We need a battery-powered cargo multirotor for crews who build masts, avalanche fences and huts where no truck gets up and a helicopter costs too much per trip. The flights are short: lift a sling load from the valley, set it down, come back, swap batteries. Rate the hook and airframe for 350 kg of cargo. Take-off mass, everything included, must stay within 600 kg, because that is what our operating approval covers. At 600 kg it has to hover for at least 8 minutes with some charge left. If any one motor stops, it must stay in the air and land under control. It will fly in rain.

The landing spots are small, so with everything turning it must fit in a 6.5 m circle. Overnight it stands in a 4.5 m wide bay. On the road it goes, standing upright, through a trailer door 1.8 m wide and 1.5 m high; anything that comes off can be stacked beside it. Two people do all of this with hand tools. No battery may weigh more than 20 kg, because they get swapped by hand all day. The operator must be able to drop the load by remote command, and somebody standing well clear must be able to cut power to the drives.

We expect to build 30 a year. I'd like the build cost around €90,000 each, batteries included, so please don't plan on expensive tooling or exotic materials where ordinary ones will do. If the payload, the take-off limit and the flight time don't all fit together, tell me by how much instead of quietly shaving one of them.

**Design reasoning**

## What 600 kg asks of the rotors

Hover at 600 kg needs 5,890 N. The 6.5 m circle limits disc area, and the rule about a stopped motor limits how few rotors can share the load.

Four arms with paired rotors could swing 2.6 m discs inside that circle, 21 m² in all. But each pair would lift 1,470 N, and at the same tip speed each motor would need nearly three times the torque of the layout below. A stopped motor would also leave a corner on one rotor with no close neighbour to help. Eight arms with single rotors lose too: each rotor would have to lift 736 N just to hover, and a stopped motor would leave its arm with no lift.

I choose eight arms with two 1,450 mm rotors each, one above and one below, turning against each other. The axes lie on a 2,125 mm radius, which leaves 176 mm between neighbouring discs and makes the span 5.70 m. Each pair lifts 736 N in hover and an estimated 1,330 N on fresh packs. With one rotor out, its partner still gives about 665 N, and the neighbours cover the rest. The structure is sized for 850 N a rotor.

## Motors without gears

Hover takes an estimated 27 N m a rotor at 2,170 rpm. The direct-drive motor is rated at 35 N m and peaks at 69; full thrust takes about 49. A gearbox would allow a smaller motor, but would add sixteen sets of gears, seals and oil. Two 6004 bearings carry each shaft, and a lock nut retains it, because lift pulls on the upper motor's shaft and the lower motor hangs upside down. The bell's six spokes draw air through the winding.

A rigid two-blade hub would pass uneven lift into the shaft as bending. The hub bar therefore rocks 3° each way on a pin, with hard buffers before the stop. The blades are bought in balanced pairs and fold by hand.

## Folding where thrust holds the joint shut

The arms must shrink for the bay and come off for the road. The fold sits 708 mm from the centre, with its hinge 53 mm below the arm's axis and the latch above. Thrust then presses the joint's faces together, and the latch carries only its preload and the arm's weight, parked or landing. With the hinge on top, the latch would carry the flight load.

That load is large: 1,700 N × 1.417 m = 2.4 kN m, which over about 100 mm between hinge and pressed faces is 24 kN. A 12 mm pin sees 107 MPa in double shear, but about 575 MPa in bending between the fork's cheeks. It must therefore be quenched and tempered 42CrMo4, which yields at about 900 MPa. The sleeves are milled from 7075.

The arm plane is 1,160 mm up. Lowered 40°, the pods clear the floor by about 100 mm, and the folded aircraft is about 3.9 m across.

## Arms, struts and hub

The arm is 70 × 3 mm tube, stepping down to 60 × 3 mm at the pod. At the fold the bending stress is 2.4 kN m / 10,100 mm³ = 237 MPa. That is too close to the yield of 6061, so the tubes are 7075, which yields at about 500 MPa. Carbon tube of the same size would save about 12 kg over eight arms. The cost aim decides for aluminium.

On four arms the hub clamps are only 77 mm apart. Without a brace they would see 1,700 N × 1.84 m / 0.077 m = 41 kN. A strut from each inner sleeve to the lower ring takes most of that moment instead. With the arm treated as hinged at its outer clamp, the strut pulls with about 10 kN, or 48 MPa in its 35 × 2 mm tube. Eight tie rods join neighbouring sleeves, so that side loads are shared. Two 6 mm plates sandwich the clamps.

## A frame that carries packs and cargo

The frame is S355 tube, sawn, notched and TIG-welded in a jig. At 30 a year this needs no dies or moulds, and it serves the cost aim better than machined nodes or laminate. It costs mass.

The hook hangs from a 60 × 30 × 2.5 mm keel. Half of 350 kg is 1,717 N, which acts 393 mm from the end: 675 N m, or 193 MPa at the screw holes. Yield is 355 MPa.

Six 17 kg packs stand in a low tray. Three packs would mean fewer sockets, but at 34 kg each they break the handling limit. Two taper pins guide each pack onto its socket, and two clamping levers hold it down.

## Power, signals and rain

The packs hold 6 × 36 Ah × 88.8 V = 19.2 kWh. Hover draws about 1,200 A. Three packs feed each of two contactors, through cables inside the legs, and each leg carries 300 A. A plus disc and a minus ring feed sixteen fused controllers. These sit in finned housings beside their motors, which keeps the phase leads short. Each arm has one plug at the fold, and its wires lie in a loose spiral for slack.

Either of two flight controllers can hold both contactors shut. Each coil's supply runs through a stop button and a radio stop. The hook has its own release cable.

The speed controllers are potted, O-rings seal the arm collars, and membranes cover the canopy's vents. The canopy is one hot-bent ABS strip under a vacuum-formed lid, because an injection mould would not pay back at 30 a year.

## Building and servicing it

The frame is welded and coated first. Then come the lower plate, buses, lower clamp halves, canopy wall, inner tubes and upper plate. Sleeves, struts and tie rods follow. Each outer arm is pinned on as tubes with their sleeve, then gets its mounts, controllers and motors. For the road it comes off whole, with one pin and one plug. Motors are built on the bench and bolted on whole, since a key reaches their screws through the bell. Direction and stop circuits are checked before the blades go on.

## Check against the brief

- **350 kg on the hook:** not yet met. The keel holds it statically, and reaches 270 MPa at 1.4 g. The hook, rated at 500 kg, is then close to its limit. At the 2.5 g that helicopter cargo hooks are designed for, the keel would see 193 × 2.5 = 483 MPa and yield. Pack cables cross right under it, so it needs a 5 mm wall instead of more depth: 1.6 times the section modulus, and about 300 MPa. The hook must be stronger. Proof load to be tested.
- **350 kg flown within 600 kg:** missed. My first estimate was 300 kg without cargo, but the parts, cables and all six packs add up to about 340 kg. That leaves 260 kg of cargo, 90 kg short; the 600 kg limit holds only with that smaller load. Will you fly 260 kg a trip, or can the approval rise to 690 kg, with about 7 minutes of hover?
- **8 minutes at 600 kg:** 19.2 kWh × 0.85 / 107 kW gives 9 minutes; to be tested.
- **One motor stopped:** enough thrust on paper with fresh packs, 15 × 665 N = 9,975 N against 5,890 N. The balance of thrust on nearly empty packs must still be worked out; control to be tested.
- **6.5 m circle:** met, 5.70 m.
- **4.5 m bay:** met, about 3.9 m with arms and blades folded.
- **Trailer door:** met. With the outer arms off, the centre is 1.57 m wide over the latch levers and 1.31 m high.
- **20 kg packs:** met, 17 kg.
- **Two people, hand tools:** to be tested. One holds the pod while the other unlatches. Without packs the aircraft still weighs about 240 kg and has only skids, so it needs clip-on wheels for the bay and the trailer; none are drawn yet.
- **Rain:** to be tested. The packs and their sockets stand outside the canopy, and the model gives them no seals: they need rainproof cases and a gasket round each socket.
- **Remote release and power cut:** both provided; range and function to be tested.
- **30 a year:** no process needs costly tooling.
- **€90,000:** not costed; quotes for the packs, drives and milled parts are needed before release. Welded steel, aluminium arms, the formed canopy and bought drives serve it.

The weak spots are known. Lower blades cone toward the arm, and I estimate only about 9 mm of clearance in a hard flare. A strike could throw a blade, so the lower motors need taller mounts, set by a bend test of the blades, at some cost in folded floor clearance. An arm that is dropped instead of lowered overloads its hinge. It could also hit someone, so each fold needs a damper that lowers a released arm slowly. If the hub clamps don't give, the strut's pull rises to about 12 kN and an outer clamp sees about 23 kN, so the M8 rod ends and the clamps need a proof test.

The model that follows doesn't have the wheels or the changes to keel, hook, mounts, folds, pack cases and sockets yet. They hold up its release, and the mass that they add in flight comes off the 260 kg, or goes on top of the 690 kg.

design.py (build123d, millimetres) builds the pieces and their assembly, and ends with product, the parts list, where each made piece names the folder of its shop programs. Its other words: bodies: what moves as one, the first standing still; joins: how the copies of a body hold; joints: a tree, each at 0 in the pose drawn; stops: copies that meet at the end of a range; springs: their two ends; cables: drawn only; order: each copy with the way it comes from, and how far; show: about six seconds of the product at work; bends: pressed aside as the other moves; carries: the load of its use; yearly: how many are made in a year; spec: the ratings, loads, sizes and flows of such a product; drives: what moves each axis; tools: tool points with their payload; balances: it walks, flies, swims or balances. Part 1 of 4:

FILE: design.py
"""Heavy-lift cargo multirotor: eight folding arms, sixteen direct-drive rotors, six battery packs in a welded tube frame."""

import functools
import math
from collections import namedtuple

from build123d import *


# ---------------------------------------------------------------- Main sizes
ARM_COUNT, FIRST_ARM = 8, 22.5
ARM_Z, ROTOR_R, FOLD_R = 1160, 2125, 708

# ---------------------------------------------------------------- Welded steel frame; sections are (outside, wall), or (width, height, wall)
SKID, LEG, RAIL, BRACE = (35, 1.5), (35, 2), (32, 2.5), (16, 1)
SKID_X, SKID_END, STEP_Y, STEP_RISE = 538, 743, 434, 85
SKID_Z = SKID[0] / 2
LEG_LEAN = 0.32  # inward in X and in Y for each millimetre of height
RING_Z, MIDDLE_Z = 330, 766
LONG_KNEE, SHORT_KNEE = (130, 175), (230, 298)  # height on the leg, place on the rail
LEG_PORT_ZS, LEG_PORT_D, LEG_PORT_ANGLE, STUB_WALL, STUB_L = (420, 495), 26, 35, 2, 62  # a way into the leg for each pole's cable, stiffened by a welded stub
PAD_D, PAD_T, PAD_PCD, PAD_BORE, PAD_SLOT = 80, 6, 64, 33, 2
LUG_T, LUG_R, LUG_OUT, LUG_UP, LUG_Y = 4, 11, 25, 17, 382

# ---------------------------------------------------------------- Tray and packs
TRAY, TRAY_END, KEEL = (20, 20, 1.2), (20, 20, 2.5), (60, 30, 2.5)
TRAY_X, TRAY_TOP_Z, FLOOR_T, FLOOR_X, FLOOR_END, FLOOR_TAB = 177, 473, 2.5, 150, 420, 40
FLOOR_Z = RING_Z + TRAY[1] / 2
PACK_COUNT, PACK_PITCH, PACK_L, PACK_W, PACK_H, PACK_FOOT = 6, 146, 330, 120, 213, 3.5
PACK_EAR_X, PACK_EAR_R, PACK_EAR_T = 128, 34, 24
PACK_YS = [(k - (PACK_COUNT - 1) / 2) * PACK_PITCH for k in range(PACK_COUNT)]
GAP_YS = [y + PACK_PITCH / 2 for y in PACK_YS[:-1]]
SOCKET_X, SOCKET, SHROUD, SOCKET_SCREW, SHROUD_PLAY = 70, (56, 76, 50), (26, 48, 26), (21, 31), 1  # one two-pole socket, off the pack's middle
GUIDE_XS, GUIDE_D, GUIDE_SHANK, GUIDE_H, GUIDE_TIP, GUIDE_PLAY = (128, -90), 16, 30, 45, 6, 0.5  # a pack that is turned round stands on these pins, 19 above the shroud
GUIDE_THREAD, GUIDE_DRILL, FLOOR_WINDOW = 14, 18, (-70, 25)
PACK_SCREW_L, PACK_SCREW_IN, PACK_SCREW_CONE, PACK_HANDLE, RIVET_NUT = 32, 6, 3, 45, (11, 15, 1.5, 16)  # the screws' cones wedge the pack down by a ledge in each end
HOOK_Y, HOOK_DROP, KEEL_BUSH = 45, 66, (14, 2.5)

# ---------------------------------------------------------------- Hub; heights are from the arm plane
LONG_WALL, SHORT_WALL = 318, 385  # from the centre to the canopy's sides
PLATE_T, PLATE_INSET, PLATE_OPENING, TRUNK_HOLES = 6, 12, 320, (40, 44)
CLAMP_H, CLAMP_W, CLAMP_T, CLAMP_BOLT_Y, CLAMP_GAP = 42, 104, 20, 44, 1
INNER_CLAMP_R, OUTER_CLAMP_IN = 205, 36
DRAIN_D, DRAIN_PITCH = 10, 16  # air comes in and rain goes out, but no finger reaches the buses
DECK_Z = CLAMP_H + PLATE_T
PAD_Z = ARM_Z - DECK_Z - PAD_T
WALL_T, WALL_INSET, WALL_BEND, WALL_BOTTOM, WALL_TOP, WALL_SEAM, GASKET_T, GASKET_W = 2.5, 4, 10, -60, 103, 0.4, 4, 10
VENT_W, VENT_Z, VENT_H = 10, 50, 68
LONG_VENTS, SHORT_VENTS = (84, 111, 138, 165, 192), (81, 108, 135)
SCREEN_T, SCREEN_LAP = 0.5, 6  # a membrane behind the slots lets air through and keeps rain and grit out
COLLAR_D, COLLAR_MOUTH, COLLAR_L, COLLAR_HOLE, COLLAR_SEAT = 106, 86, 16, 78, 5
SEAL_CORD = 5  # an O-ring in each collar's mouth, squeezed by a fifth, keeps rain off the buses
LID_SHEET, LID_T, RIM_Z, SKIRT, SKIRT_DRAFT, CROWN_Z, LID_SCREW_Z = 2, 1.85, 107, 16, 3, 150, 97
LID_CORNER, LID_SPACER = 15, (4.3, 7, 2.5)  # the skirt follows the wall round its bends, and is screwed down on spacers
CROWN_Y, CROWN_CORNER, VALLEY, RIDGE = 132, (115, 60), (218, 106), (272, 136, 145)
BRACKET_T, BRACKET_W, BRACKET_BACK, CLINCH_HOLE = 2, 24, 12, 5.4

# ---------------------------------------------------------------- Power distribution and avionics
BUS_T, LUG_PALM, FOOT_H, FUSE_POST_H, CENTRE_POST_H, FUSE_TAB = 8, 2.5, 15, 25, 40, 1
FUSE_IN_R, FUSE_OUT_R, MINUS_IN_R, MINUS_OUT_R, PLUS_R, TRUNK_R, MINUS_LUG_X, WIRE_Y = 68, 119, 104, 150, 77, 130, 140, 8
MINUS_Z = -CLAMP_H + FOOT_H + BUS_T
PLUS_Z = MINUS_Z + FUSE_POST_H + LUG_PALM
FUSE_ANGLES = [FIRST_ARM + 360 / ARM_COUNT * k + side * 90 / ARM_COUNT for side in (1, -1) for k in range(ARM_COUNT)]
BUS_FOOT_ANGLES, BUS_NUT_HOLE = (0, 90, 180, 270), 10.5
BUS_NUT = (BUS_NUT_HOLE + 0.08, 12.7, 2.2, 5)  # the clinch nut's knurled shank, its outside, the shank's length and the nut's height
SMALL_LUG, TRUNK_LUG = (14, LUG_PALM, 6, 12, 12, 32), (22, 3.5, 8, 16.5, 16, 50)  # palm width and thickness, stud, barrel's diameter, start and end
TERMINAL_SCREWS = {6: (12, 14, 1.5), 8: (20, 18, 2)}  # DIN 6900-5: length, and the captive conical washer's outside and thickness
CONTACTOR_Y, CONTACTOR_TAB, CONTACTOR_STUD, CONTACTOR_TAB_Z, CONTACTOR_FOOT_X, TRUNK_LUG_TURN = 235, (56, 144, 8), (14, 58), 25, 37, 20
FEED_W, FEED_T, FEED_BEND, FEED_TOE, FEED_WEB, FEED_SCREW = 50, 5, 5, 10, 45, (15, 24)
FEED_Z = DECK_Z + CONTACTOR_TAB_Z
TAP_FUSE_Y, TAP_FUSE_D, TAP_FUSE_H, TAP_HOLE_Y, TAP_HOLE_D = 300, 8, 14, 317, 8
CONVERTER_Y, CONVERTER_SCREW_X = 270, 38
STOP_X, STOP_HOLE, RADAR_X, RADAR_SCREW_Y = -250, 22.3, -340, 18
ANTENNAS, ANTENNA_L = [(-295, 42), (-295, -42), (-190, 0)], 100  # two for the radio and one for the remote stop, below the screening plates
RECEIVER_AT = (238, 168)  # two receivers, 580 apart, give the heading: the aircraft has no compass
BOARD_X, BOARD_L, BOARD_W, BOARD_R, BOARD_T, BOARD_HOLE_IN, STANDOFF_H = 290, 140, 120, 3, 1.6, 6, 12
PLUG_H, PLUG_COLUMNS = 7, {  # the board's plugs: X of each column, then Y of each plug
    -61: {"arm 1": 30, "arm 3": 10, "arm 5": -10, "arm 7": -30},
    -48: {"throttle odd": 12, "throttle even": -12, "controller A": 42, "controller B": -42},
    -35: {"arm 2": 25, "arm 4": 5, "arm 6": -15, "arm 8": -35},
    -22: {"receiver A": 48, "pack A": 32, "radio": 16, "radar": -16, "pack B": -32, "receiver B": -48},
    -9: {"scale": 28},
    50: {"remote A": 27, "coil A": 12, "coil B": -12, "remote B": -27},
    62: {"supply A": 39, "stop A": 19, "hook": 0, "stop B": -19, "supply B": -39}}
PLUGS = {name: (x, y) for x, column in PLUG_COLUMNS.items() for name, y in column.items()}
AVIONICS_X, AVIONICS_L, AVIONICS_W, AVIONICS_T, DAMPER_H = -250, 156, 250, 2, 15
DAMPERS = [(x, s * y) for x, y in ((-65, 42), (22, 95)) for s in (1, -1)]
CONTROLLER_AT, REMOTE_AT, RADIO_AT = (42, 46), (-35, 88), (-30, 0)

# ---------------------------------------------------------------- Arms
ARM_TUBE, TIP_TUBE = (70, 3), (60, 3)
ROOT_R, STEP_R, TIP_START, TIP_END = 190, 1821, 1725, 2205
KEY_PLAY = 0.2  # of the screws' tips that key the tubes against twist
BUSH_L, BUSH_FLANGE, BUSH_FLANGE_D, BUSH_SCREW_R = 90, 15, 72, 1800
CAP_SPIGOT, CAP_STEP, CAP_BOSS_D, CAP_HOLLOW, CAP_DRAIN = 10, 6, 42, (48, 2), (16, 5)
BOND_GAP = 0.3  # across, for epoxy in and on drawn tube
TIE_DOWN_R, TIE_DOWN_W, TIE_DOWN_T = 1765, 20, 2  # a strap that is wound on the arm ties the folded blades to it

# Fold joint: X is from the joint's face
SLEEVE_D, SLEEVE_L, SLEEVE_STOP, SLEEVE_THROAT, SLEEVE_BLEND = 76, 105, 15, 62, 8.5
SLEEVE_BORE = ARM_TUBE[0] + 0.25  # a sliding fit on drawn and anodised tube, which the pinch screws take up
RIB_W, RIB_H, LAND_Z, LOCK_X = 32, 70, 39, 75
PINCH_XS, PINCH_Z, PINCH_LUG, PINCH_BOTTOM, SLIT_W, SLIT_L = (73, 91), -45, (64, 100), -52, 6.5, 74
HINGE_Z, HINGE_D, KNUCKLE_R, TONGUE_W, TONGUE_DROP, FORK_W = -53, 12, 13.5, 16, 14, 16.4
WEB_Z, WEB_START, WEB_END, WEB_FLARE, TONGUE_TAIL = -47, 18, 36, 5.5, 24  # a tapered web spreads the tongue's pull over the wall of the tube's seat
FORK_END, FORK_WAISTS = -57, ((-60, -44, 7), (-23, -50, 9))  # X, Z and radius: the cheeks carry the hinge's pull past the strut's ear into the pinch lug
FOLD_RANGE, HEEL_L, KNUCKLE_FLAT = 40, 24, 3  # the lowered arm keeps its rotors off the floor
STRUT_EYE, STRUT_EAR_R, TIE_EYE, TIE_EAR, TIE_EAR_T = (-41, -52), 10.5, (-51, 53), 24, 12
ARM_SOCKET_L, ARM_PLUG_D, ARM_PLUG_END, ARM_PLUG_THREAD = 40, 56, 16, (50, 1.5, 12)  # with this plug and the fold pin drawn, the outer arm comes off for the road
PIVOT_X, LATCH_Z, PIN_D, CHEEK_Z, CHEEK_IN, CHEEK_OUT = -11, 49, 8, 58, -35, 35
CAM_X, CAM_Z, CAM_D, CAM_THROW, CAM_BORE, TOMMY_D = 25, 50, 10, 0.5, 6.1, 3  # turned to draw the joint tight; it lies above the pivot, so that load shuts the hook
LEVER_W, LEVER_TOP, LEVER_UNDER, LEVER_TOE, LEVER_FOOT, HOOK_TIP_Z = 20, 66, 57, (9, 7.5), 0.5, 44
CATCH_X, CATCH_BOSS_R, CATCH_W, CATCH_HUB_R, CATCH_TAIL, CATCH_FINGER, CATCH_SLOT = 100, 8, 12, 6, 141, (20, 6), (90.5, 12.4)
KEEPER_D, KEEPER_EAR_R, KEEPER_PLAY = 4, 5, 0.2  # the thumb catch hooks under this pin
KEEPER_Z = LEVER_UNDER - CATCH_BOSS_R - KEEPER_D / 2
Spring = namedtuple("Spring", "x d wire coils free foot top")
SPRING_SEAT, SPRING_ROOM = 1.5, 1.5
LATCH_SPRING, CATCH_SPRING = Spring(-27, 10, 1.4, 6, 24, LAND_Z - SPRING_SEAT, 58), Spring(86, 5.5, 0.7, 7, 16, LEVER_UNDER - CATCH_FINGER[1] - SPRING_SEAT, 62.5)
PIN_PLAY, PIN_HEAD, PIN_END, STRUT_HOLE, LEVER_GAP = 0.08, 2, 2, 8.1, LEVER_W + 0.4
CLIPS = {8: (6, 12, 0.7), 12: (9, 18.5, 1.1)}  # DIN 6799 for each pin: groove, outside, thickness

# Struts and tie rods, on ISO 12240-4 M8 rod ends
STRUT, TIE = (35, 2), (22, 1.5)
EYE_D, EYE_W, BALL_D, BALL_W, SHANK_L, SHANK_THREAD = 24, 9, 16, 16, 42, 22
PLUG_START, PLUG_CONE, PLUG_SPIGOT, PLUG_NOSE, PLUG_THREAD = 28, 10, 30, 14, 20

# ---------------------------------------------------------------- Pod: X is from the rotor axis, Z from the arm's axis
MOUNT_H, MOUNT_IN, MOUNT_OUT, MOUNT_TAIL, MOUNT_TAIL_H = 52, -46, 80, -86, 33
MOUNT_W, MOUNT_SKIRT_W, MOUNT_SKIRT_H, MOUNT_EAR_W, MOUNT_EAR_H, MOUNT_EAR_L = 56, 68, 22, 94, 14, 22
MOUNT_SCREW, MOUNT_POCKET, MOUNT_POCKET_Z, MOUNT_WINDOW, NUT_ROOM, DOWEL_D = (22, 40), (58, 32, 42), 34, (39.5, 12), 12, 6
CASE_IN, CASE_OUT, CASE_W, CASE_WALL, CASE_BLOCK = -243, -90, 62, 3, -200
SADDLE_Z, CASE_Z, CASE_ROOM_Z, FIN_ROOT_Z, FIN_TOP_Z, BLOCK_TOP_Z = 22, 33, 45, 47.5, 52, 60
FIN_GAP, FIN_PITCH, FIN_COUNT = 4.5, 8, 12
CASE_SCREW_XS, CASE_SCREW_Y, CASE_EAR_R, CASE_EAR_T = (-215, -125), 37, 6.5, 8
PORT_X, PORT_D, PHASE_YS, PHASE_Z, PHASE_NOTCH = -190, 30, (-13, 0, 13), 38, 8
POTTING_Z = CASE_Z + 2  # rain runs off the potted controller's face and out through the notches

# Motor: Z is from the mount's top face
MOTOR_D, MOTOR_RIM_Z, MOTOR_TOP, BELL_T = 165, 6, 52, 5
SPOKES, SPOKE_W, SPOKE_ROOT_R, OUTLET_Z = 6, 12, 29, 48  # the spokes are a fan: air comes up through the stator and leaves under the cover, as does rain
COVER_T, COVER_SCREW_R, COVER_PLAY, SKIRT_HOLES = 1.2, 60, 0.3, (18, 4, 9.5)
STACK_Z, STACK_H, STATOR_ID, STATOR_OD, AIR_GAP, MAGNET_OD, SLOTS, POLES = 13, 28, 96, 149, 0.7, 160, 36, 42
BASE_D, BASE_FLOOR, BASE_WELL_D, BOSS_D, PILOT_D, PILOT_H, BASE_SCREW, BASE_DRAIN = 106, 6, 88, 52, 50, 3, (32, 18), (35, 12)
BEARING_ID, BEARING_OD, BEARING_W, BEARING_ZS, SHOULDER_D, SPACER_D = 20, 42, 12, (1, 27), 38, 26  # 6004
FLANGE_D, FLANGE_T, SPIGOT_D, SPIGOT_H, HUB_PCD, SHAFT_END, SHAFT_PITCH, LOCK_NUT_H = 46, 6, 16, 9, 32, -10, 1, 9
JOURNAL_D, JOURNAL_Z = 20.01, 3  # ground to k5
GLUE_GAP, BEARING_GRIP, DOWEL_GRIP, LEAD_IN = 0.1, 0.01, 0.03, 0.5  # the C3 bearings' outer rings go in with retaining compound, against their shoulders

# Teetering hub: Z is from the teeter pin
TEETER, TEETER_UP, PARKED_LEAN = 3, 21, 2  # the bar meets a buffer at its parked lean, and the foot before a coned blade can reach the arm
PARKED = [(0, -3.5, -1), (-2.5, -1.5, 1), (0, -3.5, -1), (0, -3.5, -1)]
HUB_FOOT_W, HUB_FOOT_L, HUB_FOOT_FLOOR, HUB_EAR_R = 50, 50, 4, 10
BAR_W, BAR_HALF, BAR_BOSS_Z, BAR_PAD_Z, BAR_RIB, BAR_RIB_Z = 34, 9, -12, 2, (29, 34.5), 15
TEETER_BUSH, BUSH_GRIP = (10, 9.5, 15, 1), 0.03  # ISO 3547 flanged bush: outside, length, flange and its thickness
BUFFER_Y, BUFFER_W, BUFFER_H, BUFFER_SEAT = 21, 5, 2, (40, 6)  # a hard strip across the whole bar, with room to bulge in its seat
PIVOT_R, PIVOT_BORE, ROOT_T, STRAP_T, STRAP_WAIST = 52, 10.1, 12, 6, 24
EYE_BORE, EYE_PLAY, WASHER_D, WASHER_T = 16, 0.05, 30, 1.5  # the blade turns on a bush that its bolt clamps solid
DISC_BORE, DISC_D, DISC_T, DISC_FITTED = 16.3, 31.5, 0.8, 1  # DIN 2093 C 31.5, 1.85 high when free: its 690 N hold the parked blade
BLADE_Z = BAR_PAD_Z + WASHER_T + ROOT_T / 2
STRAP_Z = BLADE_Z + ROOT_T / 2 + WASHER_T + DISC_FITTED

# Blade: radius, leading edge, trailing edge, height, pitch, thickness, and how much of the root's square section is left
BLADE_ROWS = [(72, BAR_W / 2, -BAR_W / 2, 0, 0, ROOT_T, 1), (85, 19.5, -20, -0.8, 5, 11.6, 0.65), (103, 26, -29, -3.2, 13.5, 10.6, 0.25), (130, 32, -38, -6, 20, 9, 0),
              (170, 35, -42, -6.5, 21, 7.5, 0), (230, 38, -39, -5, 19, 6.3, 0), (300, 41, -31, -3, 16, 5.4, 0), (400, 44, -19, -3, 13.5, 4.6, 0), (500, 46, -8, -5, 12, 4, 0),
              (600, 48, 2, -10, 10.5, 3.4, 0), (660, 47, 7, -15, 9.5, 2.9, 0), (700, 44, 10, -20, 9, 2.5, 0), (725, 36, 13, -24, 8, 2, 0)]
BLADE_CAMBER, BLADE_EDGE = 0.04, 0.8

# ISO fasteners by thread: pitch, clearance hole, socket head, key, button head and its height
PITCH = {3: 0.5, 4: 0.7, 5: 0.8, 6: 1, 8: 1.25, 10: 1.5}
CLEAR = {3: 3.4, 4: 4.5, 5: 5.5, 6: 6.6, 8: 8.4, 10: 10.5}
HEAD = {3: 5.5, 4: 7, 5: 8.5, 6: 10, 8: 13, 10: 16}
KEY = {3: 2.5, 4: 3, 5: 4, 6: 5, 8: 6, 10: 8}
BUTTON = {3: (5.7, 1.65, 2), 4: (7.6, 2.2, 2.5), 5: (9.5, 2.75, 3), 6: (10.5, 3.3, 4), 8: (14, 4.4, 5), 10: (17.5, 5.5, 6)}
LOCK_NUTS = {6: (10, 5.2, 7), 8: (13, 6.8, 9.2)}  # across flats, the hexagon's height and the whole height
NUT_AF = LOCK_NUTS[8][0]

X, Y, Z = Vector(1, 0, 0), Vector(0, 1, 0), Vector(0, 0, 1)
UP, DOWN, ON_X = (Align.CENTER, Align.CENTER, Align.MIN), (Align.CENTER, Align.CENTER, Align.MAX), (Align.MIN, Align.CENTER)
FLIP, SIDES, CORNERS = Rot(180, 0, 0), (1, -1), ((1, 1), (-1, 1), (-1, -1), (1, -1))


# ================================================================ Modelling aids
def sin(degrees):
    return math.sin(math.radians(degrees))


def cos(degrees):
    return math.cos(math.radians(degrees))


def polar(radius, angle, *z):
    return (radius * cos(angle), radius * sin(angle), *z)


def four(x, y, *z):
    return [(sx * x, sy * y, *z) for sx, sy in CORNERS]


def swing(reach, drop, gap):
    """The angle at which a corner, reach beside a pin and drop behind it, meets a face at gap from the pin."""
    return math.degrees(math.asin(gap / math.hypot(reach, drop)) + math.atan2(drop, reach))


def aimed(at, along, side):
    """A place at a point, with its X along a line and its Y toward one side."""
    along = Vector(along).normalized()
    return Location(Plane(Vector(at), x_dir=along, z_dir=along.cross(Vector(side))))


def facing(at, way):
    """A place at a point, with its Z along a way."""
    return Location(Plane(Vector(at), z_dir=Vector(way)))


def point(place, *at):
    return (place * Pos(*at)).position


def way(place, along):
    return point(place, *along) - place.position


def outline(corners):
    """A closed outline through corners (x, y), rounded where a radius follows."""
    with BuildSketch(mode=Mode.PRIVATE) as sketch:
        with BuildLine():
            Polyline(*[c[:2] for c in corners], close=True)
        make_face()
        for x, y, *radius in corners:
            if radius:
                fillet(sketch.vertices().sort_by_distance((x, y, 0))[0], radius[0])
    face = sketch.face()
    return Sketch([face if face.normal_at().Z > 0 else -face])


def turned(profile):
    """A round piece about Z, from its half section (radius, z)."""
    with BuildPart() as piece:
        with BuildSketch(Plane.XZ):
            add(outline(profile))
        revolve(axis=Axis.Z)
    return piece.part


Drilling = namedtuple("Drilling", "at along d depth tap", defaults=[False])


def drilled(holes):
    """The room that holes take, for subtracting."""
    return [Solid.make_cylinder(h.d / 2, h.depth, Plane(Vector(h.at), z_dir=Vector(h.along))) for h in holes]


def lead_in(at, along, d):
    """The chamfer at a hole's mouth, for subtracting."""
    return Solid.make_cone(d / 2 + LEAD_IN, d / 2 - LEAD_IN, 2 * LEAD_IN, Plane(Vector(at), z_dir=Vector(along)))


# ================================================================ Tubes: each lies along its own X
Tube = namedtuple("Tube", "section length holes mitres start", defaults=[(), (0, 0), 0])


def sawn(tube):
    """A length of round or box tube, mitred, then drilled and notched."""
    *size, wall = tube.section
    with BuildPart() as piece:
        with BuildSketch(Plane.YZ.offset(tube.start - size[0])):
            if len(size) == 1:
                Circle(size[0] / 2)
                Circle(size[0] / 2 - wall, mode=Mode.SUBTRACT)
            else:
                Rectangle(*size)
                Rectangle(size[0] - 2 * wall, size[1] - 2 * wall, mode=Mode.SUBTRACT)
        extrude(amount=tube.length - tube.start + 2 * size[0])
        for at, mitre, keep in zip((tube.start, tube.length), tube.mitres, (Keep.TOP, Keep.BOTTOM)):
            split(bisect_by=Plane((at, 0, 0), z_dir=(cos(mitre), -sin(mitre), 0)), keep=keep)
        for hole in drilled(tube.holes):
            add(hole, mode=Mode.SUBTRACT)
    return piece.part


def notch(place, at, along, d, reach=60):
    """The hole saw's cut in a tube at a place, where it meets another of diameter d."""
    own = place.inverse()
    along = way(own, along).normalized()
    return Drilling(point(own, *at) - along * reach, along, d, 2 * reach)


def leg_at(z, sx=1, sy=1):
    off = SKID_X - LEG_LEAN * (z - SKID_Z)
    return Vector(sx * off, sy * off, z)


def leg_way(sx=1, sy=1):
    return Vector(-sx * LEG_LEAN, -sy * LEG_LEAN, 1).normalized()


RING = leg_at(RING_Z).X
LEG_TILT, SKID_MITRE = leg_way().get_angle(Z), leg_way().get_angle(-Y) / 2
QUARTERS, HALVES = [Rot(0, 0, 90 * k) for k in range(4)], [Rot(0, 0, 0), Rot(0, 0, 180)]
STEP_L, HORN = STEP_RISE / leg_way().Z, 5  # HORN: a notched tube stops this far short of its node
PORT_SLANT = Vector(cos(LEG_PORT_ANGLE), -sin(LEG_PORT_ANGLE), 0)


def leg_place(sx, sy):
    return aimed(leg_at(SKID_Z, sx, sy), leg_way(sx, sy), (-sx, -sy, 0))


def leg_tube(hand):
    up_to = lambda z: (z - SKID_Z) / leg_way().Z
    ports = [Drilling(X * up_to(z) - PORT_SLANT * 60, PORT_SLANT, LEG_PORT_D, 60) for z in LEG_PORT_ZS]
    return Tube(LEG, up_to(PAD_Z), (notch(leg_place(1, hand), leg_at(SKID_Z, 1, hand), Y, SKID[0], 40), *ports), (0, LEG_TILT), HORN)


def ring_place(z):
    return aimed(leg_at(z, 1, -1), Y, leg_way(1, 0))


def ring_tube(section, z, crossed=False):
    """A rail between two legs; a side rail is notched round the cross rails too."""
    ends, span = [(leg_at(z, 1, s), leg_way(1, s)) for s in SIDES], 2 * leg_at(z).X
    cuts = [notch(ring_place(z), at, along, LEG[0], 40) for at, along in ends]
    cuts += [notch(ring_place(z), at, X, section[0], 30) for at, along in ends if crossed]
    return Tube(section, span - HORN / 2, cuts, (0, 0), HORN / 2)


def knee_ends(knee, hand):
    return leg_at(knee[0], 1, hand), Vector(RING, hand * knee[1], RING_Z)


def knee_place(knee, hand):
    foot, head = knee_ends(knee, hand)
    return aimed(foot, head - foot, leg_way(1, hand))


def knee_tube(knee):
    (foot, head), place = knee_ends(knee, 1), knee_place(knee, 1)
    return Tube(BRACE, (head - foot).length, (notch(place, foot, leg_way(), LEG[0]), notch(place, head, Y, RAIL[0])))


def across(x, section, d):
    """A hole through both walls of a tube, along Z."""
    return Drilling((x, 0, section[0] / 2 + 2), -Z, d, section[0] + 4)


def one_wall(x, section, d, tap=False, side=1):
    return Drilling((x, 0, side * section[0] / 2), -Z * side, d, 10, tap)


def arm_place(k):
    return Pos(0, 0, ARM_Z) * Rot(0, 0, FIRST_ARM + 360 / ARM_COUNT * k)


def strut_eyes(k):
    """Arm k's strut runs from its sleeve to the nearest corner of the lower ring: top, bottom, and the bottom bolt's axis."""
    top = point(arm_place(k), FOLD_R + STRUT_EYE[0], 0, STRUT_EYE[1])
    side = QUARTERS[(k + 1) // 2 % 4]
    return top, point(side, RING + LUG_OUT, LUG_Y * (-1) ** k, RING_Z + LUG_UP), way(side, Y) * (-1) ** k


def tie_eyes(k):
    return [point(arm_place(k + n), FOLD_R + TIE_EYE[0], s * TIE_EYE[1], 0) for n, s in enumerate(SIDES)]


STRUT_SPAN, TIE_SPAN = (strut_eyes(0)[1] - strut_eyes(0)[0]).length, (tie_eyes(0)[1] - tie_eyes(0)[0]).length
ROD_START, TOP_UNDER = PLUG_START + PLUG_CONE, TRAY_TOP_Z - TRAY[1] / 2
SEAT_R = FOLD_R + SLEEVE_STOP

SKID_END_TUBE = Tube(SKID, SKID_END - STEP_Y, (), (0, -SKID_MITRE))
SKID_RISER_TUBE = Tube(SKID, STEP_L, (), (-SKID_MITRE, -SKID_MITRE))
SKID_BRIDGE_TUBE = Tube(SKID, 2 * (STEP_Y - LEG_LEAN * STEP_RISE), (), (-SKID_MITRE, SKID_MITRE))
RIGHT_LEG_TUBE, LEFT_LEG_TUBE = leg_tube(1), leg_tube(-1)
PORT_STUB_TUBE = Tube((LEG_PORT_D + 2 * STUB_WALL, STUB_WALL), STUB_L, [Drilling(PORT_SLANT * 90, -PORT_SLANT, LEG[0], 120)], start=HORN)
CROSS_RAIL_TUBE, SIDE_RAIL_TUBE, MIDDLE_RAIL_TUBE = ring_tube(RAIL, RING_Z), ring_tube(RAIL, RING_Z, True), ring_tube(BRACE, MIDDLE_Z)
LONG_KNEE_TUBE, SHORT_KNEE_TUBE = knee_tube(LONG_KNEE), knee_tube(SHORT_KNEE)
KEEL_Z = FLOOR_Z - KEEL[1] / 2
KEEL_TUBE = Tube(KEEL, RING - 8, [Drilling((s * RING, -40, RING_Z - KEEL_Z), Y, RAIL[0], 80) for s in SIDES]
                 + [Drilling((s * HOOK_Y, 0, KEEL[1] / 2), -Z, d, depth) for s in SIDES for d, depth in ((CLEAR[8], KEEL[1] + 4), (KEEL_BUSH[0] + 0.5, 10))], (0, 0), 8 - RING)
KEEL_BUSH_TUBE = Tube(KEEL_BUSH, KEEL[1] - KEEL[2])
TRAY_SILL_TUBE = Tube(TRAY, RING - 8, [Drilling((s * RING, -20, 0), Y, RAIL[0], 40) for s in SIDES], (0, 0), 8 - RING)
TRAY_END_POST_TUBE = Tube(TRAY_END, TOP_UNDER - RING_Z, [Drilling((0, -20, 0), Y, RAIL[0], 40)], (0, 0), 8)
TRAY_SIDE_POST_TUBE = Tube(TRAY, TOP_UNDER - FLOOR_Z - FLOOR_T)
TRAY_SIDE_RAIL_TUBE = Tube(TRAY, RING, [Drilling((y, -TRAY[0] / 2, 0), Y, RIVET_NUT[0], TRAY[0] + 4) for y in PACK_YS], (45, -45), -RING)
TRAY_END_RAIL_TUBE = Tube(TRAY_END, TRAY_X, (), (45, -45), -TRAY_X)
TRAY_DIVIDER_TUBE = Tube(TRAY, TRAY_X - TRAY[0] / 2, (), (0, 0), TRAY[0] / 2 - TRAY_X)
STRUT_TUBE, TIE_TUBE = Tube(STRUT, STRUT_SPAN - ROD_START, start=ROD_START), Tube(TIE, TIE_SPAN - ROD_START, start=ROD_START)
INNER_TUBE = Tube(ARM_TUBE, FOLD_R - SLEEVE_STOP, [one_wall(INNER_CLAMP_R, ARM_TUBE, 5 + KEY_PLAY), one_wall(FOLD_R - LOCK_X, ARM_TUBE, 4 + KEY_PLAY)], start=ROOT_R)
OUTER_TUBE = Tube(ARM_TUBE, STEP_R, [one_wall(FOLD_R + LOCK_X, ARM_TUBE, 4 + KEY_PLAY), *(one_wall(BUSH_SCREW_R, ARM_TUBE, CLEAR[3], side=s) for s in SIDES)], start=SEAT_R)
TIP_TUBE_CUT = Tube(TIP_TUBE, TIP_END, [across(ROTOR_R + PORT_X, TIP_TUBE, PORT_D), across(ROTOR_R, TIP_TUBE, DOWEL_D + KEY_PLAY / 2),
                                        *(one_wall(BUSH_SCREW_R, TIP_TUBE, 3, True, s) for s in SIDES)], start=TIP_START)


def make_skid_end():
    return sawn(SKID_END_TUBE)


def make_skid_riser():
    return sawn(SKID_RISER_TUBE)


def make_skid_bridge():
    return sawn(SKID_BRIDGE_TUBE)


def make_right_leg():
    return sawn(RIGHT_LEG_TUBE)


def make_left_leg():
    return sawn(LEFT_LEG_TUBE)


def make_port_stub():
    return sawn(PORT_STUB_TUBE)


def make_cross_rail():
    return sawn(CROSS_RAIL_TUBE)


def make_side_rail():
    return sawn(SIDE_RAIL_TUBE)


def make_middle_rail():
    return sawn(MIDDLE_RAIL_TUBE)


def make_long_knee():
    return sawn(LONG_KNEE_TUBE)


def make_short_knee():
    return sawn(SHORT_KNEE_TUBE)


def make_keel():
    return sawn(KEEL_TUBE)


def make_keel_bush():
    return sawn(KEEL_BUSH_TUBE)


def make_tray_sill():
    return sawn(TRAY_SILL_TUBE)


def make_tray_end_post():
    return sawn(TRAY_END_POST_TUBE)


def make_tray_side_post():
    return sawn(TRAY_SIDE_POST_TUBE)


def make_tray_side_rail():
    return sawn(TRAY_SIDE_RAIL_TUBE)


def make_tray_end_rail():
    return sawn(TRAY_END_RAIL_TUBE)


def make_tray_divider():
    return sawn(TRAY_DIVIDER_TUBE)


def make_strut_tube():
    return sawn(STRUT_TUBE)


def make_tie_tube():
    return sawn(TIE_TUBE)


def make_inner_tube():
    return sawn(INNER_TUBE)


def make_outer_tube():
    return sawn(OUTER_TUBE)


def make_tip_tube():
    return sawn(TIP_TUBE_CUT)


# ================================================================ Frame plates
PAD_SCREWS = [polar(PAD_PCD / 2, 45 + 90 * k) for k in range(4)]
SOCKETS, GUIDES = [(SOCKET_X, y) for y in PACK_YS], [(x, y) for x in GUIDE_XS for y in PACK_YS]
SOCKET_SCREWS = [(x + dx, y + dy) for x, y in SOCKETS for dx, dy in four(*SOCKET_SCREW)]


def make_leg_pad():
    with BuildPart() as pad:
        with BuildSketch():
            Circle(PAD_D / 2)
            with Locations((-PAD_SLOT / 2, 0)):
                SlotCenterToCenter(PAD_SLOT, PAD_BORE, mode=Mode.SUBTRACT)
            with Locations(PAD_SCREWS):
                Circle(6 / 2, mode=Mode.SUBTRACT)
        extrude(amount=PAD_T)
    return pad.part


def make_strut_lug():
    """Its origin is on the rail's axis, and X points at the bolt."""
    reach, heel = math.hypot(LUG_OUT, LUG_UP), LUG_R + 3
    with BuildPart() as lug:
        with BuildSketch():
            add(outline([(4, -heel), (reach, -LUG_R), (reach, LUG_R), (4, heel)]))
            with Locations((reach, 0)):
                Circle(LUG_R)
                Circle(CLEAR[8] / 2, mode=Mode.SUBTRACT)
            Circle(RAIL[0] / 2, mode=Mode.SUBTRACT)
        extrude(amount=LUG_T)
    return lug.part


def make_tray_floor():
    with BuildPart() as floor:
        with BuildSketch():
            RectangleRounded(2 * FLOOR_X, 2 * FLOOR_END, 8)
            with Locations([(0, y) for y in (*GAP_YS, *(s * (FLOOR_END - FLOOR_TAB / 2) for s in SIDES))]):
                RectangleRounded(2 * TRAY_X + TRAY[0], FLOOR_TAB, 3)
            with Locations(SOCKETS):
                RectangleRounded(*(size + 2 * SHROUD_PLAY for size in SHROUD[:2]), 3, mode=Mode.SUBTRACT)
            for d, places in ((4, SOCKET_SCREWS), (6, GUIDES)):
                with Locations(places):
                    Circle(CLEAR[d] / 2, mode=Mode.SUBTRACT)
            with Locations([(FLOOR_WINDOW[0], y) for y in PACK_YS]):
                RectangleRounded(FLOOR_WINDOW[1] - FLOOR_WINDOW[0], PACK_W - 30, 12, align=ON_X, mode=Mode.SUBTRACT)
        extrude(amount=FLOOR_T)
    return floor.part


def make_pack_guide():
    """Its cone gathers a pack from anywhere in its bay, before the socket is reached."""
    core = (6 - PITCH[6]) / 2
    return turned([(3, 0), (GUIDE_D / 2, 0), (GUIDE_D / 2, GUIDE_SHANK), (GUIDE_TIP / 2, GUIDE_H), (0, GUIDE_H), (0, GUIDE_DRILL), (core, GUIDE_DRILL), (core, GUIDE_THREAD), (3, GUIDE_THREAD)])


# ================================================================ Hub
ARM_ANGLES = [FIRST_ARM + 360 / ARM_COUNT * k for k in range(ARM_COUNT)]
WALLS = [SHORT_WALL if abs(cos(a)) > abs(sin(a)) else LONG_WALL for a in ARM_ANGLES]
CLAMP_RS = [(INNER_CLAMP_R, wall - OUTER_CLAMP_IN) for wall in WALLS]
CLAMP_BOLTS = [tuple(point(Rot(0, 0, a), r, s * CLAMP_BOLT_Y, 0))[:2] for a, rs in zip(ARM_ANGLES, CLAMP_RS) for r in rs for s in SIDES]
PAD_AT = leg_at(PAD_Z).X
PLATE_PAD_SCREWS = [tuple(point(q * Pos(PAD_AT, PAD_AT) * Rot(0, 0, 45), *p, 0))[:2] for q in QUARTERS for p in PAD_SCREWS]
BUS_FEET = [polar(FUSE_OUT_R, a) for a in BUS_FOOT_ANGLES]
CONVERTER_SCREWS = four(CONVERTER_SCREW_X, CONVERTER_Y)
CONTACTOR_SCREWS = four(CONTACTOR_FOOT_X, CONTACTOR_Y)
BOARD_HOLES = [*four(BOARD_L / 2 - BOARD_HOLE_IN, BOARD_W / 2 - BOARD_HOLE_IN), (-22, 0), (36, 0)]
RADAR_SCREWS = [(RADAR_X, s * RADAR_SCREW_Y) for s in SIDES]
LOWER_TAPS = {6: BUS_FEET, 4: CONVERTER_SCREWS, 10: ANTENNAS}
UPPER_TAPS = {5: CONTACTOR_SCREWS, 4: [(AVIONICS_X + x, y) for x, y in DAMPERS], 3: [(BOARD_X + x, y) for x, y in BOARD_HOLES]}


def octagon(inset):
    """The canopy's corners, from +X round: its sides are square to the arms."""
    sides = [(a, wall - inset) for a, wall in zip(ARM_ANGLES, WALLS)]
    return [((p * sin(b) - q * sin(a)) / sin(b - a), (q * cos(a) - p * cos(b)) / sin(b - a)) for (a, p), (b, q) in zip(sides[-1:] + sides, sides)]


def hub_plate(holes, taps):
    with BuildPart() as plate:
        with BuildSketch():
            add(outline([(*c, 20) for c in octagon(PLATE_INSET)]))
            for d, places in [(CLEAR[8], CLAMP_BOLTS), *holes, *taps.items()]:
                with Locations(places):
                    Circle(d / 2, mode=Mode.SUBTRACT)
        extrude(amount=PLATE_T)
    return plate.part


def make_lower_plate():
    trunks = four(*tuple(leg_at(ARM_Z - CLAMP_H))[:2])
    rose = [(0, 0), *(polar(DRAIN_PITCH, 60 * k) for k in range(6))]
    drains = [tuple(point(q * Rot(0, 0, 45), FUSE_IN_R + x, y, 0))[:2] for q in QUARTERS for x, y in rose]
    return hub_plate([(CLEAR[6], PLATE_PAD_SCREWS), (TRUNK_HOLES[0], trunks), (DRAIN_D, drains), (CLEAR[10], [(0, 0)]), (STOP_HOLE, [(STOP_X, 0)]),
                      (CLEAR[4], RADAR_SCREWS), (12, [(RADAR_X, 0)])], LOWER_TAPS)


def make_upper_plate():
    trunk = leg_at(ARM_Z + DECK_Z).X
    return hub_plate([(PLATE_OPENING, [(0, 0)]), (TRUNK_HOLES[1], four(trunk, trunk)), (CLEAR[5], [polar(INNER_CLAMP_R, a) for a in ARM_ANGLES]),
                      (TAP_HOLE_D, [(0, s * TAP_HOLE_Y) for s in SIDES])], UPPER_TAPS)


def make_root_clamp():
    """One half; the tube runs along X."""
    with BuildPart() as clamp:
        with BuildSketch(Plane.YZ):
            with Locations((0, (CLAMP_H + CLAMP_GAP / 2) / 2)):
                Rectangle(CLAMP_W, CLAMP_H - CLAMP_GAP / 2)
            Circle(ARM_TUBE[0] / 2, mode=Mode.SUBTRACT)
        extrude(amount=CLAMP_T / 2, both=True)
        with Locations([(0, s * CLAMP_BOLT_Y) for s in SIDES]):
            Hole(CLEAR[8] / 2)
        Hole(5 / 2)  # for a screw whose tip keys the tube
    return clamp.part


# ================================================================ Canopy
def vents(k):
    """Where arm k's side has its slots: toward the canopy's four shoulders on the long sides, toward nose and tail on the short ones."""
    return [-(-1) ** k * t if WALLS[k] == SHORT_WALL else (-1) ** k * t for t in (SHORT_VENTS if WALLS[k] == SHORT_WALL else LONG_VENTS)]


SEAM_ARM, SEAM_AT = 2, -90
LID_SCREWS = [Drilling(polar(wall + 4, a, LID_SCREW_Z), polar(-1, a, 0), CLEAR[4], 14) for a, wall in zip(ARM_ANGLES, WALLS)]


def make_canopy_wall():
    with BuildPart() as wall:
        with BuildSketch(Plane.XY.offset(WALL_BOTTOM)):
            add(outline([(*c, WALL_BEND + WALL_T) for c in octagon(WALL_INSET)]))
            add(outline([(*c, WALL_BEND) for c in octagon(WALL_INSET + WALL_T)]), mode=Mode.SUBTRACT)
        extrude(amount=WALL_TOP - WALL_BOTTOM)
        for k, (a, out) in enumerate(zip(ARM_ANGLES, WALLS)):
            with BuildSketch(Plane(polar(out, a, 0), x_dir=polar(1, a + 90, 0), z_dir=polar(1, a, 0))):
                Circle(COLLAR_HOLE / 2)
                with Locations([(t, VENT_Z) for t in vents(k)]):
                    SlotOverall(VENT_H, VENT_W, rotation=90)
                with Locations((0, LID_SCREW_Z)):
                    Circle(CLEAR[4] / 2)
                if k == SEAM_ARM:
                    with Locations((SEAM_AT, 0)):
                        Rectangle(WALL_SEAM, 4 * WALL_TOP)
            extrude(amount=-2 * (WALL_INSET + WALL_T), mode=Mode.SUBTRACT)
    return wall.part


SKIRT_SLOPE = sin(SKIRT_DRAFT) / cos(SKIRT_DRAFT)


def lid_body(skirt):
    """The lid's facets, alike in each quarter, over a drafted skirt."""
    rim, hem = [Vector(*c, RIM_Z) for c in octagon(0)], [Vector(*c, RIM_Z - skirt) for c in octagon(-skirt * SKIRT_SLOPE)]
    nose, shoulder, side = rim[:3]
    flank, corner, ridge = Vector(0, CROWN_Y, CROWN_Z), Vector(*CROWN_CORNER, CROWN_Z), Vector(RIDGE)
    slope = (flank - side).cross(corner - side)
    valley = Vector(*VALLEY, side.Z - (slope.X * VALLEY[0] + slope.Y * (VALLEY[1] - side.Y)) / slope.Z)
    turn = lambda points, sx, sy: [Vector(sx * p.X, sy * p.Y, p.Z) for p in points]
    facets = [turn(f, *s) for f in ((side, shoulder, ridge), (side, ridge, valley), (side, valley, corner, flank), (shoulder, nose, ridge)) for s in CORNERS]
    both = lambda *points: [*points, *turn(points[::-1], 1, -1)]
    facets += [turn(f, s, 1) for f in (both(ridge, valley), both(valley, corner), [nose, *both(ridge)]) for s in SIDES]
    facets += [both(corner, flank, *turn([corner], -1, 1)), hem, *([rim[k - 1], rim[k], hem[k], hem[k - 1]] for k in range(ARM_COUNT))]
    return Solid(Shell([Face(Wire.make_polygon(f)) for f in facets])).fix()


def skirt_prism(skirt, inset):
    with BuildPart(mode=Mode.PRIVATE) as prism:
        with BuildSketch(Plane.XY.offset(RIM_Z - skirt)):
            add(outline([(*c, LID_CORNER + LID_T - inset + skirt * SKIRT_SLOPE) for c in octagon(inset - skirt * SKIRT_SLOPE)]))
        extrude(amount=CROWN_Z - RIM_Z + skirt, taper=SKIRT_DRAFT)
    return prism.part


def lid_room(skirt):
    with BuildPart(mode=Mode.PRIVATE) as room:
        add(skirt_prism(skirt, LID_T))
        with Locations((0, 0, -LID_T - 0.1)):
            add(lid_body(skirt), mode=Mode.INTERSECT)
    return room.part


def make_canopy_lid():
    with BuildPart() as lid:
        add(lid_body(SKIRT))
        add(skirt_prism(SKIRT + 2, 0), mode=Mode.INTERSECT)
        add(lid_room(SKIRT + 2), mode=Mode.SUBTRACT)
        add(drilled(LID_SCREWS), mode=Mode.SUBTRACT)
    return lid.part


def make_arm_collar():
    """It stands on the wall's outer face."""
    bore, spigot = ARM_TUBE[0] / 2 + 0.3, COLLAR_HOLE / 2 - 0.2
    return turned([(bore, -WALL_T), (spigot, -WALL_T), (spigot, 0), (COLLAR_D / 2, 0), (COLLAR_D / 2, 1.5), (COLLAR_MOUTH / 2 + 1, 5, 6),
                   (COLLAR_MOUTH / 2, COLLAR_L, 1.5), (COLLAR_HOLE / 2, COLLAR_L), (COLLAR_HOLE / 2, COLLAR_SEAT), (bore, 3)])


def make_collar_seal():
    with BuildPart() as seal:
        Torus((ARM_TUBE[0] + SEAL_CORD) / 2, SEAL_CORD / 2)
    return seal.part


BRACKET_REACH, BRACKET_H = OUTER_CLAMP_IN - WALL_INSET - WALL_T, WALL_TOP - DECK_Z


def make_canopy_bracket():
    """Its origin is on the plate, between the outer clamp's bolts."""
    inner = BRACKET_REACH - BRACKET_T
    with BuildPart() as bracket:
        with BuildSketch(Plane.XZ):
            add(outline([(0, 0), (BRACKET_REACH, 0, 2 * BRACKET_T), (BRACKET_REACH, BRACKET_H), (inner, BRACKET_H), (inner, BRACKET_T, BRACKET_T), (0, BRACKET_T)]))
        extrude(amount=BRACKET_W / 2, both=True)
        with BuildSketch():
            SlotCenterToCenter(2 * CLAMP_BOLT_Y, 2 * BRACKET_BACK, rotation=90)
            with Locations([(0, s * CLAMP_BOLT_Y) for s in SIDES]):
                Circle(CLEAR[8] / 2, mode=Mode.SUBTRACT)
        extrude(amount=BRACKET_T)
        add(drilled([Drilling((BRACKET_REACH, 0, LID_SCREW_Z - DECK_Z), -X, CLINCH_HOLE, BRACKET_T)]), mode=Mode.SUBTRACT)
    return bracket.part


# ================================================================ Buses and avionics
MINUS_STUDS = [tuple(point(Rot(0, 0, a), MINUS_LUG_X, s * WIRE_Y, 0))[:2] for s in SIDES for a in ARM_ANGLES]
TRUNK_STUDS, FEED_STUDS = [polar(TRUNK_R, 45 + 90 * k) for k in range(4)], four(*FEED_SCREW)
MINUS_TAPS = {6: [polar(FUSE_OUT_R, a) for a in FUSE_ANGLES] + MINUS_STUDS}
PLUS_TAPS = {6: [polar(FUSE_IN_R, a) for a in FUSE_ANGLES]}


def bus(outer, inner, holes):
    with BuildPart() as ring:
        with BuildSketch():
            Circle(outer)
            Circle(inner, mode=Mode.SUBTRACT)
            for d, places in holes.items():
                with Locations(places):
                    Circle(d / 2, mode=Mode.SUBTRACT)
        extrude(amount=BUS_T)
    return ring.part


def make_minus_bus():
    return bus(MINUS_OUT_R, MINUS_IN_R, {**MINUS_TAPS, CLEAR[6]: BUS_FEET, BUS_NUT_HOLE: TRUNK_STUDS})


def make_plus_bus():
    return bus(PLUS_R, CLEAR[10] / 2, {**PLUS_TAPS, BUS_NUT_HOLE: FEED_STUDS})


FEED_RISE, FEED_END, FEED_STUD_Y = FEED_Z - PLUS_Z, CONTACTOR_Y - CONTACTOR_TAB[1] / 2 + 2 * CONTACTOR_STUD[0], CONTACTOR_Y - CONTACTOR_STUD[1]
FEED_HOLES = [(s * x, y) for x, y in (FEED_SCREW, (CONTACTOR_STUD[0], FEED_STUD_Y)) for s in SIDES]


def make_feed_bar():
    """It steps down from a contactor's tab to the plus bus, with two screws at each end."""
    outer, back = FEED_BEND + FEED_T, FEED_WEB + FEED_T
    with BuildPart() as bar:
        with BuildSketch(Plane.YZ):
            add(outline([(FEED_TOE, 0), (back, 0, outer), (back, FEED_RISE, FEED_BEND), (FEED_END, FEED_RISE), (FEED_END, FEED_RISE + FEED_T), (FEED_WEB, FEED_RISE + FEED_T, outer),
                         (FEED_WEB, FEED_T, FEED_BEND), (FEED_TOE, FEED_T)]))
        extrude(amount=FEED_W / 2, both=True)
        with Locations(FEED_HOLES):
            Hole(CLEAR[8] / 2)
    return bar.part


def flat_panel(length, width, radius, thickness, holes, d):
    with BuildPart() as panel:
        with BuildSketch():
            RectangleRounded(length, width, radius)
            with Locations(holes):
                Circle(d / 2, mode=Mode.SUBTRACT)
        extrude(amount=thickness)
    return panel.part


def make_avionics_deck():
    return flat_panel(AVIONICS_L, AVIONICS_W, 30, AVIONICS_T, DAMPERS, CLEAR[4])


def make_hub_board():
    return flat_panel(BOARD_L, BOARD_W, BOARD_R, BOARD_T, BOARD_HOLES, 3.2)

# ================================================================ Fold joint
def sleeve_section(ears=False):
    """A round with a rib above and below, and the tie rods' ears."""
    with BuildSketch(mode=Mode.PRIVATE) as section:
        Circle(SLEEVE_D / 2)
        Rectangle(RIB_W, 2 * RIB_H)
        if ears:
            with Locations((0, -(BALL_W + TIE_EAR_T) / 2)):
                Rectangle(2 * TIE_EYE[1] + TIE_EAR, TIE_EAR_T)
        fillet([v for v in section.vertices() if abs(math.hypot(v.X, v.Y) - SLEEVE_D / 2) < 0.01 and abs(v.Y) > 1], SLEEVE_BLEND)
    return section.sketch


def sleeve_holes(way_out, pins):
    """Tube seat, lock screw, pinch screws and pin holes of a sleeve that runs from the joint's face along way_out."""
    holes = [Drilling((way_out * SLEEVE_STOP, 0, 0), X * way_out, SLEEVE_BORE, SLEEVE_L), Drilling((0, 0, 0), X * way_out, SLEEVE_THROAT, SLEEVE_L),
             Drilling((way_out * LOCK_X, 0, LAND_Z), -Z, 4, 10)]
    holes += [Drilling((way_out * x, 0, PINCH_Z), Y * s, d, RIB_W / 2) for x in PINCH_XS for s, d in ((1, CLEAR[5]), (-1, 5))]
    mouths = [lead_in((way_out * SLEEVE_L, 0, 0), -X * way_out, SLEEVE_BORE), *(lead_in((x, RIB_W / 2, z), -Y, d) for x, z, d in pins)]
    return drilled(holes + [Drilling((x, -RIB_W / 2, z), Y, d, RIB_W) for x, z, d in pins]) + mouths


def pinch_lug(way_out):
    near, far = (way_out * x for x in PINCH_LUG)
    return [(way_out * SLEEVE_L, LAND_Z), (way_out * SLEEVE_L, -LAND_Z), (far, -LAND_Z, 4.5), (far, PINCH_BOTTOM, 3), (near, PINCH_BOTTOM, 3), (near, -LAND_Z, 4.5)]


def slit(way_out):
    with BuildPart(mode=Mode.PRIVATE) as cut:
        with BuildSketch():
            with Locations((way_out * SLEEVE_L, 0)):
                SlotOverall(2 * SLIT_L, SLIT_W)
        extrude(amount=PINCH_BOTTOM)
    return cut.part


def spring_seat(spring):
    return Drilling((spring.x, 0, spring.foot), Z, spring.d + SPRING_ROOM, spring.top - spring.foot)


def make_inner_sleeve():
    eye_x, eye_z = STRUT_EYE
    side = [(0, CHEEK_Z, 3), (CHEEK_IN + 8, CHEEK_Z, 4), (CHEEK_IN, LAND_Z, 4.5), *pinch_lug(-1)[:-2], (-PINCH_LUG[0] - 4, PINCH_BOTTOM, 3),
            FORK_WAISTS[0], (eye_x - 8, eye_z - STRUT_EAR_R, 9), (eye_x + 8, eye_z - STRUT_EAR_R, 9),
            FORK_WAISTS[1], (-10, HINGE_Z - KNUCKLE_R, 10), (0, HINGE_Z - KNUCKLE_R),
            (KNUCKLE_FLAT, HINGE_Z), (KNUCKLE_FLAT, HINGE_Z + KNUCKLE_R), (0, HINGE_Z + KNUCKLE_R)]
    with BuildPart() as sleeve:
        with BuildSketch(Plane.YZ.offset(-SLEEVE_L)):
            add(sleeve_section())
        extrude(amount=SLEEVE_L + KNUCKLE_R + 1)
        with BuildSketch(Plane.YZ.offset(TIE_EYE[0])):
            add(sleeve_section(ears=True))
        extrude(amount=TIE_EAR / 2, both=True)
        with BuildSketch(Plane.XZ):
            add(outline(side))
            with Locations((0, HINGE_Z)):
                Circle(KNUCKLE_R)
        extrude(amount=SLEEVE_D, both=True, mode=Mode.INTERSECT)
        with BuildSketch(Plane.XY.offset(-LAND_Z)):
            SlotOverall(-2 * FORK_END, FORK_W)
        extrude(amount=-30, mode=Mode.SUBTRACT)
        with Locations((0, 0, LAND_Z)):
            Box(SLEEVE_L, LEVER_GAP, 30, align=UP, mode=Mode.SUBTRACT)
        add([slit(-1), *sleeve_holes(-1, [(0, HINGE_Z, HINGE_D), (*STRUT_EYE, STRUT_HOLE), (PIVOT_X, LATCH_Z, PIN_D)])], mode=Mode.SUBTRACT)
        add(drilled([Drilling((TIE_EYE[0], s * TIE_EYE[1], 0), -Z, 8, 30) for s in SIDES] + [spring_seat(LATCH_SPRING)]), mode=Mode.SUBTRACT)
    return sleeve.part


def make_outer_sleeve():
    sole, gap, ear_x, ear_z = HINGE_Z - TONGUE_DROP, -HINGE_Z - LAND_Z, CATCH_X - KEEPER_EAR_R, KEEPER_Z + KEEPER_EAR_R
    raised = lambda x, z: (x * cos(FOLD_RANGE) - z * sin(FOLD_RANGE), HINGE_Z + x * sin(FOLD_RANGE) + z * cos(FOLD_RANGE))
    with BuildPart() as sleeve:
        with BuildSketch(Plane.YZ):
            add(sleeve_section())
        extrude(amount=SLEEVE_L)
        with BuildSketch(Plane.XZ):
            add(outline([(0, CHEEK_Z, 3), (CHEEK_OUT, CHEEK_Z, 6), (CHEEK_OUT, LAND_Z, 4.5), (ear_x, LAND_Z, 4.5), (ear_x, ear_z, 4), (SLEEVE_L, ear_z, 4), *pinch_lug(1)[1:-1],
                         (PINCH_LUG[0], -LAND_Z - 2, 4.5), (WEB_END, WEB_Z), (WEB_START, WEB_Z), (WEB_START, -LAND_Z), (0, -LAND_Z)]))
        extrude(amount=SLEEVE_D, both=True, mode=Mode.INTERSECT)
        with BuildSketch(Plane.XZ):  # the tongue; its heel carries the lowered arm
            add(outline([(0, HINGE_Z + KNUCKLE_R), (-KNUCKLE_FLAT, HINGE_Z + KNUCKLE_R), raised(0, KNUCKLE_R), raised(-HEEL_L, gap), (-HEEL_L + 2, sole, 3), (8, sole, 8),
                         (TONGUE_TAIL, WEB_Z, 10), (WEB_END, WEB_Z), (WEB_END, 1 - LAND_Z), (0, 1 - LAND_Z)]))
            with Locations((0, HINGE_Z)):
                Circle(KNUCKLE_R)
        extrude(amount=TONGUE_W / 2, both=True)
        with BuildSketch(Plane.XY.offset(WEB_Z)):  # it flares into the web
            add(outline([(KNUCKLE_R / 2, 0), (KNUCKLE_R / 2, TONGUE_W / 2), (WEB_START, TONGUE_W / 2, WEB_FLARE), (WEB_START, RIB_W / 2), (WEB_END, RIB_W / 2), (WEB_END, 0)]))
            mirror(about=Plane.XZ)
        extrude(amount=-LAND_Z - WEB_Z)
        with Locations((0, 0, LAND_Z)):
            Box(2 * SLEEVE_L, LEVER_GAP, 30, align=UP, mode=Mode.SUBTRACT)
        add([slit(1), *sleeve_holes(1, [(0, HINGE_Z, HINGE_D), (CAM_X, CAM_Z, CAM_BORE), (CATCH_X, KEEPER_Z, KEEPER_D - DOWEL_GRIP)])], mode=Mode.SUBTRACT)
    return sleeve.part


LEVER_END, CATCH_TOP, CATCH_HOLE = CATCH_X + 10, LEVER_UNDER + CATCH_HUB_R, KEEPER_D + 0.1


def make_latch_lever():
    """It pivots on the inner sleeve and hooks behind the outer sleeve's cam, with a ramp that lifts it as the arm comes up.
    Its toe ends the lift, its foot holds it up while the arm is down, and its forked end rests on the keeper."""
    hook, (reach, drop), boss = CAM_X + CAM_D / 2, LEVER_TOE, LEVER_UNDER - CATCH_BOSS_R
    with BuildPart() as lever:
        with BuildSketch(Plane.XZ):
            add(outline([(CHEEK_IN, LEVER_TOP, 2), (CHEEK_IN, LATCH_Z + 5), (PIVOT_X - reach, LATCH_Z + 5, 3.2), (PIVOT_X - reach, LATCH_Z - drop), (PIVOT_X + reach, LAND_Z + LEVER_FOOT),
                         (PIVOT_X + reach + 3, LEVER_UNDER, 3.2), (hook, LEVER_UNDER, 3.2), (hook, HOOK_TIP_Z, 0.8), (hook + 4, HOOK_TIP_Z, 2), (hook + 24, LEVER_UNDER, 6),
                         (CATCH_X - CATCH_BOSS_R, LEVER_UNDER, 3.2), (CATCH_X - CATCH_BOSS_R + 2, boss, 4), (CATCH_X + CATCH_BOSS_R - 2, boss, 4), (LEVER_END, LEVER_UNDER + 2, 4), (LEVER_END, LEVER_TOP, 2)]))
            for x, z, d in ((PIVOT_X, LATCH_Z, PIN_D), (CATCH_X, LEVER_UNDER, KEEPER_D - DOWEL_GRIP)):
                with Locations((x, z)):
                    Circle(d / 2, mode=Mode.SUBTRACT)
        extrude(amount=LEVER_W / 2, both=True)
        with BuildSketch(Plane.XY.offset(CATCH_TOP)):
            with Locations((CATCH_SLOT[0], 0)):
                RectangleRounded(CATCH_TAIL - CATCH_SLOT[0], CATCH_SLOT[1], 3.2, align=ON_X)
        extrude(amount=LAND_Z - CATCH_TOP, mode=Mode.SUBTRACT)
        for hole in [lead_in((PIVOT_X, LEVER_W / 2, LATCH_Z), -Y, PIN_D), *drilled([spring_seat(LATCH_SPRING), spring_seat(CATCH_SPRING)])]:
            add(hole, mode=Mode.SUBTRACT)
    return lever.part


def make_latch_catch():
    """The lever's thumb tab. It hooks under the keeper, lets go only when it is pressed down, and snaps in again on its ramp."""
    finger, level, lip = CATCH_X - CATCH_FINGER[0], LEVER_UNDER - CATCH_FINGER[1], KEEPER_Z - KEEPER_D / 2 - KEEPER_PLAY
    back, throat, under = CATCH_X - CATCH_HUB_R, CATCH_X - KEEPER_D / 2 - 2 * KEEPER_PLAY, LEVER_UNDER - CATCH_HUB_R
    with BuildPart() as catch:
        with BuildSketch(Plane.XZ):
            add(outline([(finger, level), (finger, level - 4.5, 1), (back - 1, level - 4.5, 2.2), (back - 1, lip - 4.5, 1), (throat - 0.6, lip - 4.5), (CATCH_X + 0.6, lip - 0.6), (CATCH_X + 0.6, lip),
                         (throat, lip, 2.2), (throat, under, 2.2), (CATCH_X + 4, under, 3), (LEVER_END + 2, LEVER_UNDER + 1, 6), (CATCH_TAIL - 12, under, 8), (CATCH_TAIL, LEVER_UNDER - 2, 1),
                         (CATCH_TAIL - 1, LEVER_UNDER + 1, 1), (CATCH_TAIL - 11, LEVER_UNDER - 2, 5), (LEVER_END + 3, CATCH_TOP, 6), (back, CATCH_TOP, CATCH_HUB_R), (back, level, 2.2)]))
            with Locations((CATCH_X, LEVER_UNDER)):
                Circle(CATCH_HOLE / 2, mode=Mode.SUBTRACT)
        extrude(amount=CATCH_W / 2, both=True)
        add(drilled([spring_seat(CATCH_SPRING)]), mode=Mode.SUBTRACT)
    return catch.part


CAM_HOLES = [Drilling((-CAM_THROW, 0, 0), Z, CAM_BORE, LEVER_GAP + 4), Drilling((CAM_D / 2, 0, LEVER_GAP / 2), -X, TOMMY_D, CAM_D / 2)]


def make_latch_cam():
    """An eccentric roller, turned by a tommy bar and clamped between the sleeve's cheeks by its bolt."""
    with BuildPart() as cam:
        Cylinder(CAM_D / 2, LEVER_GAP, align=UP)
        for hole in drilled(CAM_HOLES):
            add(hole, mode=Mode.SUBTRACT)
    return cam.part


def coil(spring):
    inside, length = spring.d / 2 - spring.wire, spring.top - spring.foot
    return turned([(inside, 0), (spring.d / 2, 0), (spring.d / 2, length), (inside, length)])
